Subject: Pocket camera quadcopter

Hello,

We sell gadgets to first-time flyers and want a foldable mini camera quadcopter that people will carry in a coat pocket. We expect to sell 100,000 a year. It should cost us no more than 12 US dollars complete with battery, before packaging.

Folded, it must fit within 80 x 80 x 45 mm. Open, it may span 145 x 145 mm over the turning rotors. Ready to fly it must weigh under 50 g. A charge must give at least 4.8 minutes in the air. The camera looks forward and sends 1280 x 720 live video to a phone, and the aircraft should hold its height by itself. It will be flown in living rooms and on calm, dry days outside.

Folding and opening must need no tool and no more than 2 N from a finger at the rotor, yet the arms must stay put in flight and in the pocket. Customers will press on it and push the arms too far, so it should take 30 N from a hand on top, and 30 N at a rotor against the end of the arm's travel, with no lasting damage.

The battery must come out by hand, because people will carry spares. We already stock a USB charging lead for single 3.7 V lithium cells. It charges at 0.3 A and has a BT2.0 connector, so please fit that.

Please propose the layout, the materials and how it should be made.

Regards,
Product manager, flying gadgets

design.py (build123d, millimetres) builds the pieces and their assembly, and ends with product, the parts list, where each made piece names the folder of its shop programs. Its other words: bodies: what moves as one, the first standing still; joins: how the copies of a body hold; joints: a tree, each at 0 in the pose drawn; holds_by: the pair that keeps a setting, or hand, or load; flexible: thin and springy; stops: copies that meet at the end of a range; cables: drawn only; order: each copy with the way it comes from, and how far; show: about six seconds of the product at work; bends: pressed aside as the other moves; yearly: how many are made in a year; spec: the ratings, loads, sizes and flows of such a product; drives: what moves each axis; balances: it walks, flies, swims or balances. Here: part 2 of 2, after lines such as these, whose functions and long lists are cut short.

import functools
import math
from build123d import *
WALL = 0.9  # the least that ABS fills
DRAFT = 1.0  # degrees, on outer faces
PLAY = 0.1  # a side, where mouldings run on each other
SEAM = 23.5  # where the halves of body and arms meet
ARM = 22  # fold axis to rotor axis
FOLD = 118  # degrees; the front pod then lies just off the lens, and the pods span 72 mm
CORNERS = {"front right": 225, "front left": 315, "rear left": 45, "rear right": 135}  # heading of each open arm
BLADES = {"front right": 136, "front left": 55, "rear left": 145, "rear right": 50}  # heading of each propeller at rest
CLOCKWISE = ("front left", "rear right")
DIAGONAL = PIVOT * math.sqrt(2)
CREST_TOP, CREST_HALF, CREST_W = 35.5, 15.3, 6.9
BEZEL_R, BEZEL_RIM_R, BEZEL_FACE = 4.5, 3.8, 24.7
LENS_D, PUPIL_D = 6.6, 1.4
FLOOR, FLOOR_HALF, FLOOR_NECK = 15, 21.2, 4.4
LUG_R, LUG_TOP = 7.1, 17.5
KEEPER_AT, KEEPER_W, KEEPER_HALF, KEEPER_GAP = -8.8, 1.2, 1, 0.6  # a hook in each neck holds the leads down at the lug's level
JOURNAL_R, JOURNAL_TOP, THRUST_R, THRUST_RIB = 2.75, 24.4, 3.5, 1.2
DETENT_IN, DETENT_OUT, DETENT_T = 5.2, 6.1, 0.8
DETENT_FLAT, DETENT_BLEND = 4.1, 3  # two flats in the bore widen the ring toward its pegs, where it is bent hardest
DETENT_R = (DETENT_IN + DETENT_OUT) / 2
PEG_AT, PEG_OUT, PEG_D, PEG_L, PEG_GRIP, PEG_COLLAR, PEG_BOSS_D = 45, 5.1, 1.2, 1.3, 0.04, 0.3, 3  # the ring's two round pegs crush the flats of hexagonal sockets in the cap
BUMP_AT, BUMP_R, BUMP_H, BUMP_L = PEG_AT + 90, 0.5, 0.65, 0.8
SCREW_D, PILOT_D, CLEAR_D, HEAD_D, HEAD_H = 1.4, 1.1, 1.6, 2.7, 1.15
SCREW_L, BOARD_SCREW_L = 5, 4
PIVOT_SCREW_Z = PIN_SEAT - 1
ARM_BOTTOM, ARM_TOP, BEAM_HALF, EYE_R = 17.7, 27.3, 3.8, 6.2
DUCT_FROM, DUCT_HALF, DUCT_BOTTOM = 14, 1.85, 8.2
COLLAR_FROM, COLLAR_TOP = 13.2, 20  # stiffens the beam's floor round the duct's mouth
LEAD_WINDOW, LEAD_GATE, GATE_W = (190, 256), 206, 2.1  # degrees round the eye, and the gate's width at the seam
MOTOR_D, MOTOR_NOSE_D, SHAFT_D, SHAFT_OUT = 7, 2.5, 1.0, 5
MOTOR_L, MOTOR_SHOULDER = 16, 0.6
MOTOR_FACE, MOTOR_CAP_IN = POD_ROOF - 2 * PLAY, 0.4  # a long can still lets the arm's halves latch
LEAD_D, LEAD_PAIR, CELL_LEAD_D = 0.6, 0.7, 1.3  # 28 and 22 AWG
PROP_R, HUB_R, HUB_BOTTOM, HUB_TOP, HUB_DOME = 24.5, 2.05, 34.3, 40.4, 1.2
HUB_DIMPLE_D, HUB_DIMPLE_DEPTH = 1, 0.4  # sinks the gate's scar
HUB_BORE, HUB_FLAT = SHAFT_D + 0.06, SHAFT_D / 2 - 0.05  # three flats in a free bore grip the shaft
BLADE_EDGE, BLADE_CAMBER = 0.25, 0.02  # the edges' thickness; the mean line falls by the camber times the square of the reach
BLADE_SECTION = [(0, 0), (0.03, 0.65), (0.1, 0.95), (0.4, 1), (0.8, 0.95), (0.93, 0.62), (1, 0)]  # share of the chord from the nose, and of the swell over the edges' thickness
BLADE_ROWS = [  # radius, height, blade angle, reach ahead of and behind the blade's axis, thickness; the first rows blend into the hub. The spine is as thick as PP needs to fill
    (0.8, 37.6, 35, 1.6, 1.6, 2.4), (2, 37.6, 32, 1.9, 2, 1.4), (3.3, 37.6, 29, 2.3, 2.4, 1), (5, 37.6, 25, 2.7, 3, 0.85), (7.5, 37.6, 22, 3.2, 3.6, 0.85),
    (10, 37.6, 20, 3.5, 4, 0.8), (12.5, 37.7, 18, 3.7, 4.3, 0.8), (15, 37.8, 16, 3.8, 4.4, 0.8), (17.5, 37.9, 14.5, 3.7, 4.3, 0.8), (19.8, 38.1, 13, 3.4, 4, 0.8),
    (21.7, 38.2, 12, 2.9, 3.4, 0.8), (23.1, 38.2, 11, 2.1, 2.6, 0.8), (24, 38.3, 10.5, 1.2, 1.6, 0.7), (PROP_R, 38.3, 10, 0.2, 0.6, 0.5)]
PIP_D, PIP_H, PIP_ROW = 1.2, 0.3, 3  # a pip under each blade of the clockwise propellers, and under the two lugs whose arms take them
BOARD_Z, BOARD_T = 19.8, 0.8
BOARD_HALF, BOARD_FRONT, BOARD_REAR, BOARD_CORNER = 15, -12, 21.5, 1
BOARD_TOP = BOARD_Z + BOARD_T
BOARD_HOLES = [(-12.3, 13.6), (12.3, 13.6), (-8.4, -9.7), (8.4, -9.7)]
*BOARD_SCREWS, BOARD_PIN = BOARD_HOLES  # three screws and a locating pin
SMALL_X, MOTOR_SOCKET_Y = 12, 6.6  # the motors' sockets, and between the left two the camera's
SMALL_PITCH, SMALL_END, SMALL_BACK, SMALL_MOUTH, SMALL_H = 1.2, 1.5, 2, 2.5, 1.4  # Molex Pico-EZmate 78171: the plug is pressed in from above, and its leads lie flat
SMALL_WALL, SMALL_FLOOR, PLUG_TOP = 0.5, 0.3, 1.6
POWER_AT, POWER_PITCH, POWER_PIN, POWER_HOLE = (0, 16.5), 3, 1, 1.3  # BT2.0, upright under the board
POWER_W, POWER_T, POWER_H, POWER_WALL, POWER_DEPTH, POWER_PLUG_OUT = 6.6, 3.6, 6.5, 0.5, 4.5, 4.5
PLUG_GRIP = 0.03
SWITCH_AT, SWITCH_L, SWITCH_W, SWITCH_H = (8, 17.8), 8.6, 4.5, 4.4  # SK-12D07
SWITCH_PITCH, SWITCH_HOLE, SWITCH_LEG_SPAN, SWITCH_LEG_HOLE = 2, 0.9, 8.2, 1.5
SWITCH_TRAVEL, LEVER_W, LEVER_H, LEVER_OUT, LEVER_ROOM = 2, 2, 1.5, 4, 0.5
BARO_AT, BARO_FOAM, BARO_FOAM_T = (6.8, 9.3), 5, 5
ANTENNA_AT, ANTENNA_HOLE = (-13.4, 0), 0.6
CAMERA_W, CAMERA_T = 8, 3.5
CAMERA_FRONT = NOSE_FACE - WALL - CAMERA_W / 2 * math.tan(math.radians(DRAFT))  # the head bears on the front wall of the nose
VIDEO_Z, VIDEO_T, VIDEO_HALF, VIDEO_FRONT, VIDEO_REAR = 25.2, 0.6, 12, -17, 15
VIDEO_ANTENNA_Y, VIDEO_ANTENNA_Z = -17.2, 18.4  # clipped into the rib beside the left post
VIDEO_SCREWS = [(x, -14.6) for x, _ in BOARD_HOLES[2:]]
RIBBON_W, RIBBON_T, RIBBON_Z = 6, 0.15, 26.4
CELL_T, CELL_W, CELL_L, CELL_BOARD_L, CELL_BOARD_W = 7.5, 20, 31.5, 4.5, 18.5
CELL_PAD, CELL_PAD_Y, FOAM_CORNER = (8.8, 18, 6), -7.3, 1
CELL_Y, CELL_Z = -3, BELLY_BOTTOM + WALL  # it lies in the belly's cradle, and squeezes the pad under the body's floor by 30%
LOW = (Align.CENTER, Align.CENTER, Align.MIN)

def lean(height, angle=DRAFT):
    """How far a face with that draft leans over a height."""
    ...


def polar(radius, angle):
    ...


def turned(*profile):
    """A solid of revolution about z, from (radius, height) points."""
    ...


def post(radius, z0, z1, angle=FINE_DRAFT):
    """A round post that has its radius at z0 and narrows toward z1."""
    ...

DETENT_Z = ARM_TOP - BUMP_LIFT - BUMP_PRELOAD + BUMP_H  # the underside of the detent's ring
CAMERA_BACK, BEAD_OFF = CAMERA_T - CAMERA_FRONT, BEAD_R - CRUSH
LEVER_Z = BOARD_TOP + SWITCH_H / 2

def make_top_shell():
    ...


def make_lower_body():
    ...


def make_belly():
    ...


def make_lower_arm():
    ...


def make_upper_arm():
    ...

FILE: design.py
@functools.cache
def make_detent():
    """A flat spring ring, pressed into each cap by two pegs and drawn unbent. Its two bumps hold the arm down on its shoulder,
    and leave their notches under about 1 N at the pod"""
    top = DETENT_T + PEG_COLLAR + PEG_L
    with BuildSketch() as bore:
        Circle(DETENT_IN)
        Rectangle(2 * DETENT_FLAT, 2 * DETENT_OUT, rotation=PEG_AT, mode=Mode.INTERSECT)
        fillet(bore.edges().filter_by(GeomType.LINE).vertices(), DETENT_BLEND)
    with BuildPart() as disc:
        with BuildSketch():
            Circle(DETENT_OUT)
            add(bore.sketch, mode=Mode.SUBTRACT)
        extrude(amount=DETENT_T, taper=DRAFT)
        with BuildPart(mode=Mode.PRIVATE) as bump:
            with BuildSketch(Plane.YZ):
                SlotOverall(2 * BUMP_H, 2 * BUMP_R, rotation=90)
            extrude(amount=BUMP_L / 2, both=True)
            split(bisect_by=Plane.XY, keep=Keep.BOTTOM)
        with PolarLocations(DETENT_R, 2, BUMP_AT):
            add(bump.part)
        with PolarLocations(PEG_OUT, 2, PEG_AT):
            add(post(PEG_D / 2 + 0.17, DETENT_T, DETENT_T + PEG_COLLAR))
            add(turned((0, DETENT_T), (PEG_D / 2, DETENT_T), (PEG_D / 2, top - 0.2), (PEG_D / 2 - 0.2, top), (0, top)))
    return disc.part


# ------------------------------------------------------------------ propellers
def mean_line(row, hand, ahead):
    """The point (y, z) of a blade's mean line that far ahead of its axis; hand 1 turns anticlockwise."""
    _, z, angle, *_ = row
    return hand * ahead, z + ahead * math.tan(math.radians(angle)) - BLADE_CAMBER * ahead ** 2


def blade(hand):
    """A cambered aerofoil that thins to both edges and to the tip."""
    with BuildPart() as wing:
        for row in BLADE_ROWS:
            radius, _, _, ahead, behind, thickness = row
            line = [(*mean_line(row, hand, ahead - share * (ahead + behind)), BLADE_EDGE + swell * (thickness - BLADE_EDGE)) for share, swell in BLADE_SECTION]
            upper, lower = ([Vector(y, z + way * thick / 2) for y, z, thick in line] for way in (1, -1))
            with BuildSketch(Plane.YZ.offset(radius)):
                with BuildLine():
                    for side in (upper, lower):
                        add(Edge.make_spline(side, parameters=list(range(len(side)))))
                    Line(upper[0], lower[0])
                    Line(upper[-1], lower[-1])
                make_face()
        loft()
        if hand < 0:
            radius, z, *_, thickness = BLADE_ROWS[PIP_ROW]
            with Locations((radius, 0)):
                add(post(PIP_D / 2, z, z - thickness / 2 - PIP_H, 15))
    return wing.part


def propeller(hand):
    waist = BLADE_ROWS[0][1]
    with BuildPart() as prop:
        add(turned((0, HUB_BOTTOM), (HUB_R - lean(waist - HUB_BOTTOM), HUB_BOTTOM), (HUB_R, waist), (HUB_R - lean(HUB_TOP - waist), HUB_TOP), (0, HUB_TOP)))
        fillet(prop.edges().group_by(Axis.Z)[-1], HUB_DOME)
        with PolarLocations(0, 2):
            add(blade(hand))
        with BuildSketch(Plane.XY.offset(HUB_BOTTOM)):  # the shaft's end stops on the floor of the bore
            Circle(HUB_BORE / 2)
            RegularPolygon(HUB_FLAT, 3, major_radius=False, mode=Mode.INTERSECT)
        extrude(amount=MOTOR_FACE + SHAFT_OUT - HUB_BOTTOM, mode=Mode.SUBTRACT)
        add(turned((0, HUB_BOTTOM), (HUB_BORE / 2 + 0.25, HUB_BOTTOM), (HUB_FLAT - 0.05, HUB_BOTTOM + 0.4), (0, HUB_BOTTOM + 0.4)), mode=Mode.SUBTRACT)
        add(post(HUB_DIMPLE_D / 2, HUB_TOP, HUB_TOP - HUB_DIMPLE_DEPTH, 3), mode=Mode.SUBTRACT)
    return prop.part


@functools.cache
def make_propeller_ccw():
    """The two hands are mirror images: each diagonal takes one, or the aircraft could not hold its heading; the two of this hand are turned to suit"""
    return propeller(1)


@functools.cache
def make_propeller_cw():
    return propeller(-1)


# ------------------------------------------------------------------ flight board and foam
MOTOR_SOCKETS = {name: Pos(math.copysign(SMALL_X, x), math.copysign(MOTOR_SOCKET_Y, y)) * Rot(0, 0, math.copysign(90, x))
                 for name, (x, y) in ((name, polar(1, angle)) for name, angle in CORNERS.items())}
VIDEO_SOCKET = Pos(SMALL_X, 0) * Rot(0, 0, 90)
BOARD_OUTLINE = [(side * x, y) for side in (1, -1) for x, y in [(BOARD_HALF - BOARD_CORNER, BOARD_FRONT), (BOARD_HALF, BOARD_FRONT + BOARD_CORNER),
                                                                (BOARD_HALF, BOARD_REAR - BOARD_CORNER), (BOARD_HALF - BOARD_CORNER, BOARD_REAR)][::side]]


def make_flight_board():
    """Controller, receiver, sensors and motor drivers"""
    with BuildPart() as board:
        with BuildSketch():
            Polygon(*BOARD_OUTLINE, align=None)
            with Locations(*BOARD_HOLES):
                Circle(CLEAR_D / 2, mode=Mode.SUBTRACT)
            for at, pitch, count, d in ((SWITCH_AT, SWITCH_PITCH, 3, SWITCH_HOLE), (SWITCH_AT, SWITCH_LEG_SPAN, 2, SWITCH_LEG_HOLE), (POWER_AT, POWER_PITCH, 2, POWER_HOLE)):
                with Locations(at):
                    with GridLocations(pitch, 0, count, 1):
                        Circle(d / 2, mode=Mode.SUBTRACT)
            with Locations(ANTENNA_AT):
                Circle(ANTENNA_HOLE / 2, mode=Mode.SUBTRACT)
        extrude(amount=BOARD_T)
    return board.part


def foam(width, length, thickness):
    with BuildPart() as pad:
        with BuildSketch():
            RectangleRounded(width, length, FOAM_CORNER)
        extrude(amount=thickness)
    return pad.part


def make_barometer_foam():
    """Open-cell, with adhesive only along two edges, so that the sensor under it breathes but feels no draught; the video board's rear end rests on it"""
    return foam(BARO_FOAM, BARO_FOAM, BARO_FOAM_T)


def make_cell_pad():
    """Adhesive on its upper face and drawn unsqueezed; it holds the cell down in its cradle"""
    return foam(*CELL_PAD)


# ------------------------------------------------------------------ bought parts
def make_motor_can():
    """Its front face lies on z = 0."""
    with BuildPart() as can:
        with Locations((0, 0, -MOTOR_L)):
            Cylinder(MOTOR_D / 2, MOTOR_L, align=LOW)
        fillet(can.edges().group_by(Axis.Z)[-1], 0.4)
        Cylinder(MOTOR_NOSE_D / 2, 0.5, align=LOW)
        with Locations((0, 0, -MOTOR_L)):
            Cylinder(MOTOR_D / 2 - 0.5, MOTOR_CAP_IN, align=LOW, mode=Mode.SUBTRACT)
        with PolarLocations(MOTOR_D * 0.3, 3, 90):
            Hole(0.35, 0.6)
        with Locations((0, 0, 0.5)):
            Hole(SHAFT_D / 2 + 0.03, MOTOR_L - 1.5)
    return can.part


def make_motor_shaft():
    with BuildPart() as shaft:
        with Locations((0, 0, 3 - MOTOR_L)):
            Cylinder(SHAFT_D / 2, SHAFT_OUT + MOTOR_L - 3, align=LOW)
        chamfer(shaft.edges().group_by(Axis.Z)[-1], 0.1)
    return shaft.part


def tapping_screw(length):
    with BuildPart() as screw:
        add(turned((0, -length), (0.15, -length), (SCREW_D / 2, 1.1 - length), (SCREW_D / 2, 0), (HEAD_D / 2, 0), (HEAD_D / 2, HEAD_H - 0.5), (HEAD_D / 2 - 0.4, HEAD_H), (0, HEAD_H)))
        with BuildSketch(Plane.XY.offset(HEAD_H)):  # cross recess
            Rectangle(SCREW_D, 0.3)
            Rectangle(0.3, SCREW_D)
        extrude(amount=-0.7, mode=Mode.SUBTRACT)
    return screw.part


def make_screw():
    return tapping_screw(SCREW_L)


def make_board_screw():
    return tapping_screw(BOARD_SCREW_L)


LEAD_Z = (SMALL_FLOOR + PLUG_TOP) / 2  # where the leads leave a small plug


def small_pins(ways):
    """Where the leads lie across a small plug."""
    return [(k - (ways - 1) / 2) * SMALL_PITCH for k in range(ways)]


def small_key(ways, grip=0):
    """The plug from above, with the two ears that key and lock it. Its leads leave toward -y."""
    wide = (ways - 1) * SMALL_PITCH + 2 * SMALL_END
    with BuildSketch() as key:
        with Locations((0, -SMALL_MOUTH)):
            Rectangle(wide - 2 * SMALL_WALL + grip, SMALL_MOUTH + SMALL_BACK - SMALL_WALL, align=(Align.CENTER, Align.MIN))
        Rectangle(wide, SMALL_PITCH + grip)
    return key.sketch


def small_socket(ways):
    with BuildPart() as socket:
        with Locations((0, (SMALL_BACK - SMALL_MOUTH) / 2)):
            Box((ways - 1) * SMALL_PITCH + 2 * SMALL_END, SMALL_BACK + SMALL_MOUTH, SMALL_H, align=LOW)
        extrude(Pos(0, 0, SMALL_H) * small_key(ways), amount=SMALL_FLOOR - SMALL_H, mode=Mode.SUBTRACT)
    return socket.part


def small_plug(ways):
    with BuildPart() as plug:
        extrude(Pos(0, 0, SMALL_FLOOR) * small_key(ways, PLUG_GRIP), amount=PLUG_TOP - SMALL_FLOOR)
        with Locations(*[Plane.XZ.offset(SMALL_MOUTH) * Pos(x, LEAD_Z) for x in small_pins(ways)]):
            Hole(LEAD_D / 2 + 0.05, 1.5)
    return plug.part


def make_motor_socket():
    return small_socket(2)


def make_motor_plug():
    return small_plug(2)


def make_video_socket():
    return small_socket(4)


def make_video_plug():
    return small_plug(4)


def battery_key(inset=0):
    """The BT2.0 outline; two cut corners key it."""
    with BuildSketch() as key:
        Rectangle(POWER_W - 2 * inset, POWER_T - 2 * inset)
        chamfer(key.vertices().group_by(Axis.X)[0], 1 - inset / 2)
    return key.sketch


def make_battery_socket():
    """It hangs under z = 0, with its mouth downward."""
    with BuildPart() as socket:
        extrude(battery_key(), amount=-POWER_H)
        extrude(Pos(0, 0, -POWER_H) * battery_key(POWER_WALL), amount=POWER_DEPTH, mode=Mode.SUBTRACT)
        with Locations((0, 0, 1 - POWER_H)):
            with GridLocations(POWER_PITCH, 0, 2, 1):
                Cylinder(POWER_PIN / 2, POWER_H + BOARD_T, align=LOW)
    return socket.part


def make_battery_plug():
    with BuildPart() as plug:
        extrude(Pos(0, 0, -POWER_H) * battery_key(POWER_WALL - PLUG_GRIP / 2), amount=POWER_DEPTH)
        chamfer(plug.edges().group_by(Axis.Z)[-1], 0.3)
        extrude(Pos(0, 0, -POWER_H) * battery_key(), amount=-POWER_PLUG_OUT)
        with GridLocations(POWER_PITCH, 0, 2, 1):
            with Locations((0, 0, POWER_DEPTH - POWER_H)):
                Hole(POWER_PIN / 2, POWER_DEPTH)
            with Locations((0, 0, -POWER_H - POWER_PLUG_OUT)):
                Cylinder(CELL_LEAD_D / 2 + 0.05, POWER_PLUG_OUT / 2, align=LOW, mode=Mode.SUBTRACT)
    return plug.part


def make_switch_body():
    """Its lever looks along +y."""
    with BuildPart() as body:
        Box(SWITCH_L, SWITCH_W, SWITCH_H, align=LOW)
        with Locations((0, SWITCH_W / 2, SWITCH_H / 2)):
            Box(LEVER_W + SWITCH_TRAVEL, 2, LEVER_H + 0.2, mode=Mode.SUBTRACT)
        with Locations((0, 0, -2.4)):
            with GridLocations(SWITCH_PITCH, 0, 3, 1):
                Box(0.6, 0.4, 2.4, align=LOW)
            with GridLocations(SWITCH_LEG_SPAN, 0, 2, 1):  # the frame's legs take the finger's force
                Box(0.3, 1.1, 2.4, align=LOW)
    return body.part


def make_switch_lever():
    """Drawn at off."""
    with BuildPart() as lever:
        with Locations((-SWITCH_TRAVEL / 2, SWITCH_W / 2 - 0.95, SWITCH_H / 2)):
            Box(LEVER_W, LEVER_OUT + 0.95, LEVER_H, align=(Align.CENTER, Align.MIN, Align.CENTER))
    return lever.part


def make_camera_head():
    """The lens looks along z from the holder's front face."""
    out = BEZEL_FACE - CAMERA_FRONT - 0.1
    with BuildPart() as head:
        with Locations((0, 0, -CAMERA_T)):
            Box(CAMERA_W, CAMERA_W, CAMERA_T, align=LOW)
        add(turned((0, 0), (LENS_D / 2, 0), (LENS_D / 2, out), (PUPIL_D / 2 + 0.3, out), (PUPIL_D / 2, out - 0.3), (PUPIL_D / 2, out - 0.8), (0, out - 0.8)))
    return head.part


def make_camera_lens():
    out = BEZEL_FACE - CAMERA_FRONT - 0.1
    with BuildPart() as lens:
        with Locations((0, 0, out - 0.8)):
            Cylinder(PUPIL_D / 2, 0.7, align=LOW)
        fillet(lens.edges().group_by(Axis.Z)[-1], 0.4)
    return lens.part


def make_camera_ribbon():
    with BuildPart() as ribbon:
        with Locations((0, CAMERA_BACK, RIBBON_Z - VIDEO_Z)):
            Box(RIBBON_W, VIDEO_FRONT + 2 - CAMERA_BACK, RIBBON_T, align=(Align.CENTER, Align.MIN, Align.MIN))
    return ribbon.part


def make_video_board():
    """Four layers, whose planes spread the heat. Wi-Fi processor, flash and the ribbon's socket on top; crystal and regulator underneath."""
    with BuildPart() as board:
        with BuildSketch():
            with Locations((0, (VIDEO_FRONT + VIDEO_REAR) / 2)):
                RectangleRounded(2 * VIDEO_HALF, VIDEO_REAR - VIDEO_FRONT, 1)
            with Locations(*VIDEO_SCREWS):
                Circle(CLEAR_D / 2, mode=Mode.SUBTRACT)
        extrude(amount=VIDEO_T)
        for x, y, z, size in ((0, 2, VIDEO_T, (RIBBON_W + 3, 3, 1.2)), (-0.5, 17, VIDEO_T, (6, 6, 0.9)), (-7.5, 25, VIDEO_T, (4, 5, 1.4)), (3, 8, -0.8, (3.2, 2.5, 0.8)), (-4, 8, -1, (2.9, 1.6, 1))):
            with Locations((x, VIDEO_FRONT + y, z)):
                Box(*size, align=LOW)
        add(make_camera_ribbon(), mode=Mode.SUBTRACT)
    return board.part


def make_cell():
    """Its protection board lies at +y."""
    with BuildPart() as cell:
        with Locations((0, -CELL_BOARD_L / 2)):
            Box(CELL_W, CELL_L - CELL_BOARD_L, CELL_T, align=LOW)
        fillet(cell.edges().filter_by(Axis.Y), 0.3 * CELL_T)
        fillet(cell.faces().sort_by(Axis.Y)[0].edges(), 0.12 * CELL_T)
    return cell.part


def make_cell_protection():
    with BuildPart() as board:
        with Locations((0, (CELL_L - CELL_BOARD_L) / 2, CELL_T / 2)):
            Box(CELL_BOARD_W, CELL_BOARD_L, 3.6)
        fillet(board.faces().sort_by(Axis.Y)[-1].edges(), 0.5)
    return board.part


# ------------------------------------------------------------------ wiring
ARM_PLACE = {name: Rot(0, 0, angle) * Pos(DIAGONAL, 0) for name, angle in CORNERS.items()}
ROTOR_AT = {name: polar(DIAGONAL + ARM, angle) for name, angle in CORNERS.items()}
UP, DOWN = (0, 0, 1), (0, 0, -1)


def way(body, place, *steps):
    """Points of a cable on a body, from (point, direction) pairs in a local frame."""
    return [[body, list((place * Pos(*point)).position), list((Location((0, 0, 0), place.orientation) * Pos(*Vector(*heading).normalized())).position)] for point, heading in steps]


def motor_lead(name, side):
    """From the motor's base down the cup, up the duct, along the beam, round the sleeve, through the lug, under the keeper and in a slack loop to the plug."""
    pair, base, lane = side * LEAD_PAIR / 2, MOTOR_FACE - MOTOR_L, (JOURNAL_R + PLAY + EYE_R) / 2 - side * LEAD_PAIR / 2
    riser, in_beam, in_lug = DUCT_FROM + 2.2, COLLAR_TOP + 1.2, LUG_TOP - 0.8
    round_eye = lambda angle, z, fall=0: ((*polar(lane, angle), z), (*polar(1, angle - 90), -fall))
    arm = way(f"{name} arm", ARM_PLACE[name], ((ARM, side * MOTOR_D / 5, base + MOTOR_CAP_IN), DOWN), ((ARM, 2 * pair, base - 3), DOWN), (((ARM + riser) / 2, pair, base - 5.9), (-1, 0, 0)),
              ((riser, pair, base - 3), UP), ((riser, pair, in_beam - 2.6), UP), ((riser - 2.6, pair - 0.6, in_beam), (-1, -0.35, 0)), ((ARM / 2, pair - 1.1, in_beam), (-1, 0, 0)),
              ((EYE_R + 0.6, pair - 0.6, in_beam - 0.2), (-1, 0, -0.1)), round_eye(322, in_beam - 0.9, 0.15), round_eye(LEAD_WINDOW[1] + 14, in_beam - 1.8, 0.1),
              round_eye(LEAD_WINDOW[1] - 20, ARM_BOTTOM + 0.4, 0.8), round_eye(LEAD_GATE, in_lug, 0.1))
    neck = way("frame", ARM_PLACE[name], ((-LUG_R, pair, in_lug), (-1, 0, 0)), ((KEEPER_AT - KEEPER_W / 2, pair, in_lug), (-1, 0, 0)))
    x, y = (math.copysign(1, v) for v in ROTOR_AT[name])
    out = pair * -x * y  # this lead's place in the pair, toward the side wall
    slack = [((16.3, 13.5, in_lug), (0, -1, 0)), ((16.2, 6.6, in_lug), (0, -1, 0)), ((18.8, 3.7, 17.9), (1, 0, 0.7)), ((21, 4.6, 21), (0, 0.4, 1)), ((18.7, 6.1, 23.3), (-1, 0.3, -0.15))]
    loop_ = way("frame", Location(), *[(((u + out * (dv == -1)) * x, (v + 1.3 * out * (dv != -1)) * y, z), (du * x, dv * y, dz)) for (u, v, z), (du, dv, dz) in slack])
    plug = way("frame", MOTOR_SOCKETS[name], ((-side * SMALL_PITCH / 2, -SMALL_MOUTH, BOARD_TOP + LEAD_Z), (0, 1, 0)))
    colours = ("red", "blue") if name in CLOCKWISE else ("white", "black")  # plus, on pin 1, and minus
    return {"d": LEAD_D, "finish": f"{colours[side < 0]} plastic", "through": arm + neck + loop_ + plug}


def cell_lead(side, colour):
    """From one end of the protection board round the belly's rear corner and up into the plug: long enough to plug in with the belly held beside it."""
    y, z, back = CELL_Y + (CELL_L - CELL_BOARD_L) / 2, CELL_Z + CELL_T / 2, BOARD_Z - POWER_H - POWER_PLUG_OUT
    bend = 3.3 * CELL_LEAD_D
    steps = [((CELL_BOARD_W / 2, y, z), (1, 0, 0)), ((CELL_BOARD_W / 2 + bend, y + bend, z - 0.6), (0, 1, -0.2)), ((CELL_BOARD_W / 2 + 0.5, POWER_AT[1] + 2.1, z - 2), (-1, 0, -0.2)),
             ((POWER_PITCH / 2 + bend, POWER_AT[1] + 1.1, back - bend), (-1, -0.35, 0)), ((POWER_PITCH / 2, POWER_AT[1], back), UP)]
    return {"d": CELL_LEAD_D, "finish": f"{colour} rubber", "through": way("frame", Location(), *[((side * u, v, w), (side * du, dv, dw)) for (u, v, w), (du, dv, dw) in steps])}


def video_lead(y, colour):
    """In an arch from the video board's pads to its plug: long enough to plug in before the board is laid down."""
    top, mouth = VIDEO_Z + VIDEO_T, SMALL_X + SMALL_MOUTH
    steps = [((VIDEO_HALF - 3, y, top), UP), ((VIDEO_HALF + 1, y, top + 4), (1, 0, 0)), ((mouth + 3, y, VIDEO_Z), DOWN), ((mouth, y, BOARD_TOP + LEAD_Z), (-1, 0, 0))]
    return {"d": LEAD_D, "finish": f"{colour} plastic", "through": way("frame", Location(), *steps)}


def antennas():
    """Quarter-wave wires for control and video; their free ends lie in the uncoated lower body."""
    x, y = ANTENNA_AT
    low = FLOOR + WALL + 1
    control = [((x, y, BOARD_TOP), UP), ((x, y, BOARD_TOP + 2), UP), ((x - 3.2, y, BOARD_TOP + 5.2), (-1, 0, 0)), ((x - 6.4, y, BOARD_TOP + 2), DOWN), ((x - 6.4, y, BOARD_TOP), DOWN), ((x - 6.2, y - 3.6, low), (0, -1, 0)), ((x - 6.2, y - 12.5, low), (0, -1, 0))]
    lane = VIDEO_ANTENNA_Y, VIDEO_ANTENNA_Z
    video = [((-6, VIDEO_FRONT + 1, VIDEO_Z), DOWN), ((-6, VIDEO_FRONT + 1, VIDEO_ANTENNA_Z + 3), DOWN), ((-3, lane[0] + 0.4, lane[1]), (1, -0.1, 0)), ((6, *lane), (1, 0, 0)), ((16, *lane), (1, 0, 0))]
    return [{"d": LEAD_D, "finish": "grey plastic", "through": way("frame", Location(), *steps)} for steps in (control, video)]


if __name__ == "__main__":
    on_board, lens_place = Pos(0, 0, BOARD_TOP), Pos(0, -CAMERA_FRONT, SEAM) * Rot(90, 0, 0)
    rotor = {name: Pos(*ROTOR_AT[name]) * Rot(0, 0, BLADES[name]) for name in CORNERS}
    lower_arm, upper_arm, detent, can, shaft = make_lower_arm(), make_upper_arm(), make_detent(), make_motor_can(), make_motor_shaft()
    screw, board_screw, motor_socket, motor_plug = make_screw(), make_board_screw(), make_motor_socket(), make_motor_plug()
    assembly = Compound(children=[
        Location() * make_lower_body(),  # Lower body-1
        Location() * make_top_shell(),  # Top shell-1
        Location() * make_belly(),  # Belly-1
        *[place * lower_arm for place in ARM_PLACE.values()],  # Lower arm
        *[place * upper_arm for place in ARM_PLACE.values()],  # Upper arm
        *[place * Pos(0, 0, DETENT_Z) * detent for place in ARM_PLACE.values()],  # Detent disc
        *[place * Pos(0, 0, PIVOT_SCREW_Z) * Rot(180, 0, 0) * screw for place in ARM_PLACE.values()],  # Screw
        *[place * Pos(ARM, 0, MOTOR_FACE) * can for place in ARM_PLACE.values()],  # Motor can
        *[place * Pos(0, 0, MOTOR_FACE) * shaft for place in rotor.values()],  # Motor shaft
        *[rotor[name] * make_propeller_ccw() for name in CORNERS if name not in CLOCKWISE],  # Propeller CCW
        *[rotor[name] * make_propeller_cw() for name in CLOCKWISE],  # Propeller CW
        Pos(0, 0, BOARD_Z) * make_flight_board(),  # Flight board-1
        on_board * Pos(*BARO_AT) * make_barometer_foam(),  # Barometer foam-1
        *[on_board * place * motor_socket for place in MOTOR_SOCKETS.values()],  # Motor socket
        *[on_board * place * motor_plug for place in MOTOR_SOCKETS.values()],  # Motor plug
        on_board * VIDEO_SOCKET * make_video_socket(),  # Video socket-1
        on_board * VIDEO_SOCKET * make_video_plug(),  # Video plug-1
        Pos(*POWER_AT, BOARD_Z) * make_battery_socket(),  # Battery socket-1
        Pos(*POWER_AT, BOARD_Z) * make_battery_plug(),  # Battery plug-1
        on_board * Pos(*SWITCH_AT) * make_switch_body(),  # Switch body-1
        on_board * Pos(*SWITCH_AT) * make_switch_lever(),  # Switch lever-1
        *[on_board * Pos(*at) * board_screw for at in BOARD_SCREWS],  # Board screw
        *[Pos(*at, VIDEO_Z + VIDEO_T) * board_screw for at in VIDEO_SCREWS],  # Board screw
        lens_place * make_camera_head(),  # Camera head-1
        lens_place * make_camera_lens(),  # Camera lens-1
        Pos(0, 0, VIDEO_Z) * make_camera_ribbon(),  # Camera ribbon-1
        Pos(0, 0, VIDEO_Z) * make_video_board(),  # Video board-1
        Pos(0, CELL_PAD_Y, FLOOR - CELL_PAD[2]) * make_cell_pad(),  # Cell pad-1
        Pos(0, CELL_Y, CELL_Z) * make_cell(),  # Cell-1
        Pos(0, CELL_Y, CELL_Z) * make_cell_protection(),  # Cell protection-1
    ])

NUMBER = {name: k + 1 for k, name in enumerate(CORNERS)}
PROPELLER = {name: f"Propeller {hand}-{k + 1}" for hand, names in (("CW", CLOCKWISE), ("CCW", [name for name in CORNERS if name not in CLOCKWISE])) for k, name in enumerate(names)}
MOTOR = "coreless motor 7 x 16, shaft 1, 3.7 V, 46000 rpm"
CELL = "lithium polymer high-rate pouch cell 752030, 3.7 V, 300 mAh, 30 C, with 10 A protection board and its NTC thermistor"
CAMERA = "Wi-Fi camera module 1280 x 720, 3.7 V 1 W"
SWITCH = "miniature slide switch SK-12D07, changeover, side lever, 0.5 A"
BLUE, PURPLE, SKY = "#6f94ff plastic", "#3d2f92 plastic", "#78aaff plastic"


def each(piece, numbers=NUMBER.values()):
    return [f"{piece}-{k}" for k in numbers]


def spin(turns):
    return {f"{name} rotor": 360 * turns * (-1 if name in CLOCKWISE else 1) for name in CORNERS}


def fold(angle):
    return {f"{name} fold": angle for name in CORNERS}


STOWED = {f"{name} rotor": (CORNERS[name] - BLADES[name]) % 180 - 15 for name in CORNERS}

product = {
    "name": "Folding mini camera quadcopter",
    "yearly": 100000,
    "pieces": {
        "Top shell": {"folder": "top_shell", "material": "ABS", "finish": "#5b2bb8 paint"},
        "Lower body": {"folder": "lower_body", "material": "ABS", "finish": BLUE},
        "Belly": {"folder": "belly", "material": "ABS", "finish": BLUE},
        "Lower arm": {"folder": "lower_arm", "material": "ABS", "finish": BLUE},
        "Upper arm": {"folder": "upper_arm", "material": "ABS", "finish": PURPLE},
        "Detent disc": {"folder": "detent_disc", "material": "acetal (POM)", "finish": "white plastic", "flexible": True},
        "Propeller CCW": {"folder": "propeller_ccw", "material": "PP", "finish": SKY},
        "Propeller CW": {"folder": "propeller_cw", "material": "PP", "finish": SKY},
        "Flight board": {"folder": "flight_board", "material": "FR4", "finish": "green"},
        "Barometer foam": {"folder": "barometer_foam", "material": "foam", "finish": "black foam"},
        "Cell pad": {"folder": "cell_pad", "material": "foam", "finish": "black foam"},
        "Motor can": {"bought": MOTOR, "material": "steel, nickel plated", "finish": "nickel", "grams": 2.5},  # bought two of each sense of rotation, told apart by their leads' colours
        "Motor shaft": {"bought": MOTOR, "material": "stainless steel", "finish": "steel", "grams": 0.15},
        "Screw": {"bought": f"TAPPING {SCREW_D}x{SCREW_L}"},
        "Board screw": {"bought": f"TAPPING {SCREW_D}x{BOARD_SCREW_L}"},
        "Motor socket": {"bought": "board socket Molex Pico-EZmate 78171-0002, 1.2 mm pitch, 2 ways, 3 A", "material": "LCP", "finish": "ivory plastic", "grams": 0.03},
        "Motor plug": {"bought": "crimp plug Molex Pico-EZmate 78172-0002, 2 ways, 28 AWG, 3 A", "material": "nylon", "finish": "white plastic", "grams": 0.03},
        "Video socket": {"bought": "board socket Molex Pico-EZmate 78171-0004, 1.2 mm pitch, 4 ways", "material": "LCP", "finish": "ivory plastic", "grams": 0.05},
        "Video plug": {"bought": "crimp plug Molex Pico-EZmate 78172-0004, 4 ways", "material": "nylon", "finish": "white plastic", "grams": 0.05},
        "Battery socket": {"bought": "battery socket BT2.0, 2 ways, upright solder pins, 9 A steady, 15 A in bursts", "material": "nylon", "finish": "ivory plastic", "grams": 0.25},
        "Battery plug": {"bought": "battery plug BT2.0, 2 ways, 9 A steady, 15 A in bursts", "material": "nylon", "finish": "white plastic", "grams": 0.25},
        "Switch body": {"bought": SWITCH, "material": "zinc steel", "finish": "zinc steel", "grams": 0.37},
        "Switch lever": {"bought": SWITCH, "material": "pom", "finish": "black plastic", "grams": 0.04},
        "Camera head": {"bought": CAMERA, "material": "plastic", "finish": "#2e2e2e plastic", "grams": 0.35},
        "Camera lens": {"bought": CAMERA, "material": "glass", "finish": "chrome", "grams": 0.01},
        "Camera ribbon": {"bought": CAMERA, "material": "polyimide", "finish": "#c8781e plastic", "grams": 0.01, "flexible": True},
        "Video board": {"bought": CAMERA, "material": "FR4", "finish": "#1c4f9c plastic", "grams": 1.3},
        "Cell": {"bought": CELL, "material": "foil pouch, lithium polymer", "finish": "silver foil", "grams": 7.7},
        "Cell protection": {"bought": CELL, "material": "circuit board under polyimide tape", "finish": "yellow tape", "grams": 0.5},
    },

    "bodies": {
        "frame": ["Lower body-1"],
        **{f"{name} arm": [f"Lower arm-{k}", f"Upper arm-{k}", f"Motor can-{k}"] for name, k in NUMBER.items()},
        **{f"{name} propeller": [f"Motor shaft-{k}", PROPELLER[name]] for name, k in NUMBER.items()},
        "switch lever": ["Switch lever-1"],
    },
    "joins": [
        *[[f"Upper arm-{k}", f"Lower arm-{k}", "snap"] for k in NUMBER.values()],
        *[[f"Motor can-{k}", f"{half} arm-{k}", "press"] for k in NUMBER.values() for half in ("Lower", "Upper")],
        *[[PROPELLER[name], f"Motor shaft-{k}", "press"] for name, k in NUMBER.items()],
        *[[part, "Flight board-1", "solder"] for part in (*each("Motor socket"), "Video socket-1", "Battery socket-1", "Switch body-1")],
        *[[f"Motor plug-{k}", f"Motor socket-{k}", "press"] for k in NUMBER.values()],
        ["Video plug-1", "Video socket-1", "press"],
        ["Battery plug-1", "Battery socket-1", "press"],
        ["Barometer foam-1", "Flight board-1", "glue"],
        *[[disc, "Top shell-1", "press"] for disc in each("Detent disc")],
        ["Camera head-1", "Lower body-1", "press"],
        ["Camera head-1", "Top shell-1", "press"],
        ["Cell pad-1", "Lower body-1", "glue"],
        ["Belly-1", "Lower body-1", "snap"],
        ["Cell protection-1", "Cell-1", "solder"],  # the cell comes with this board welded to its tabs and taped
    ],
    "joints": [
        *[{"name": f"{name} fold", "type": "hinge", "on": "frame", "moves": f"{name} arm", "at": [*polar(DIAGONAL, CORNERS[name]), SEAM], "axis": UP, "range": [0, FOLD],
           "holds_by": [f"Detent disc-{k}", f"Upper arm-{k}"]} for name, k in NUMBER.items()],
        *[{"name": f"{name} rotor", "type": "hinge", "on": f"{name} arm", "moves": f"{name} propeller", "at": [*ROTOR_AT[name], MOTOR_FACE], "axis": UP} for name in CORNERS],
        {"name": "power", "type": "slide", "on": "frame", "moves": "switch lever", "at": [*SWITCH_AT, LEVER_Z], "axis": [1, 0, 0], "range": [0, SWITCH_TRAVEL]},
    ],
    "stops": [{"joint": f"{name} fold", "at": end, "between": [f"Lower arm-{k}", "Lower body-1"]} for name, k in NUMBER.items() for end in (0, FOLD)],
    "bends": [[f"Detent disc-{k}", f"Upper arm-{k}"] for k in NUMBER.values()],
    "drives": [{"joint": f"{name} rotor", "by": [f"Motor can-{k}", f"Motor shaft-{k}"], "rated": 0.0006, "peak": 0.0015, "speed": 28500 * 6, "brake": False} for name, k in NUMBER.items()],
    "balances": True,
    # Rails. VBAT: the cell, 3.0 to 4.2 V, 9 A steadily and 10 A until its protection board opens, by 22 AWG leads and the socket BT1 to the board's planes. It gives 2.5 A in a hover,
    #   6 A at full throttle and 8.4 A with all four drives at their peak. Its own board cuts it off when empty, overcharged or shorted and, by its thermistor, when too hot or cold.
    #   VSW: VBAT through the slide switch, 0.35 A, to the regulator and by J7 and four leads to the camera unit. No motor current passes the switch.
    #   +2V8: regulator U5, 40 mA, for controller U1, gyro and accelerometer U2, barometer U3 and receiver U4, which all sit on the board.
    #   The aircraft has no charger: the cell is unplugged and charged outside, at 0.3 A, on a USB lead that holds the charger and its lamp.
    # Motors: 0.77 mN m/A and 1 ohm, so 2 A each at the peak. They are fed from VBAT by the 3 A sockets J3 to J6 and two 28 AWG leads each, and switched low-side
    #   by Q1 to Q4 (5 A) with 2 A flyback diodes. U1 reads each current on a shunt, R17 to R20, and holds it to 2 A; a motor that stays there for 0.3 s is jammed,
    #   has warmed by 1 K, and all four are cut. There are no brakes or encoders.
    # Flight: a hover takes 0.53 mN m and 20600 rpm of each motor; full throttle takes 1.0 mN m and 1.4 A at 28500 rpm and lifts 83 g in all, 1.8 times the weight.
    #   The rated 0.6 mN m is 0.85 A and 0.7 W in the winding, which warms the can by about 30 K in the rotor's wash.
    # Stop: the slide switch takes the controller's supply away, and resistors then hold all four gates low.
    "cables": [
        *[motor_lead(name, side) for name in CORNERS for side in (1, -1)],
        cell_lead(1, "red"), cell_lead(-1, "black"),
        *[video_lead(y, colour) for y, colour in zip(small_pins(4), ("red", "black", "yellow", "white"))],
        *antennas(),
    ],
    "order": [
        {"put": ["Lower body-1"]},
        {"group": "flight board", "steps": [
            {"put": ["Flight board-1"]},
            {"put": [*each("Motor socket"), "Video socket-1"], "from": UP, "travel": 10},
            {"put": ["Switch body-1", "Switch lever-1"], "from": UP, "travel": 10},
            {"put": ["Battery socket-1"], "from": DOWN, "travel": 10},
            {"put": ["Barometer foam-1"], "from": UP, "travel": 10}]},
        {"put": ["@flight board"], "from": UP, "travel": 20},
        {"put": each("Board screw", (1, 2, 3)), "from": UP, "travel": 15},
        *[step for name, k in NUMBER.items() for step in (
            {"group": f"{name} arm", "steps": [  # the leads are laid in duct, beam and eye before the halves close
                {"put": [f"Lower arm-{k}"]},
                {"put": [f"Motor can-{k}", f"Motor shaft-{k}"], "from": UP, "travel": 20},
                {"put": [f"Upper arm-{k}"], "from": UP, "travel": 25}]},
            {"put": [f"@{name} arm"], "from": UP, "travel": 30})],
        {"put": [*each("Motor plug"), "Video plug-1"], "from": UP, "travel": 20},  # each motor's leads are clipped under their keeper
        {"put": ["Camera head-1", "Camera lens-1", "Camera ribbon-1", "Video board-1"], "from": UP, "travel": 15},
        {"put": each("Board screw", (4, 5)), "from": UP, "travel": 15},
        {"group": "shell", "steps": [
            {"put": ["Top shell-1"]},
            {"put": each("Detent disc"), "from": DOWN, "travel": 15}]},
        {"put": ["@shell"], "from": UP, "travel": 25},
        {"put": each("Screw"), "from": DOWN, "travel": 30},
        {"put": ["Cell pad-1"], "from": DOWN, "travel": 20},
        {"group": "battery", "steps": [
            {"put": ["Belly-1"]},
            {"put": ["Cell-1", "Cell protection-1"], "from": UP, "travel": 20}]},
        {"put": ["Battery plug-1"], "from": DOWN, "travel": 20},
        {"put": ["@battery"], "from": DOWN, "travel": 20},
        {"put": list(PROPELLER.values()), "from": UP, "travel": 12},
    ],
    "show": [
        {"move": STOWED, "seconds": 0.5},
        {"move": fold(FOLD), "seconds": 1.3},
        {"move": fold(0), "seconds": 1.3},
        {"move": {"power": SWITCH_TRAVEL}, "seconds": 0.3},
        {"light": True, "seconds": 0.3},
        {"move": spin(8), "seconds": 3, "steady": True},
    ],
    "spec": {"grams": 40,
             "size": [None, None, HUB_TOP], "volts": 3.7, "watts": 12, "run_hours": 0.08,
             "loads": [{"joint": "front left fold", "newtons": 30},  # a hand against the stops
                       {"on": "Top shell-1", "newtons": 30, "way": DOWN, "at": [0, 0, CREST_TOP]}]},  # a hand on top
}
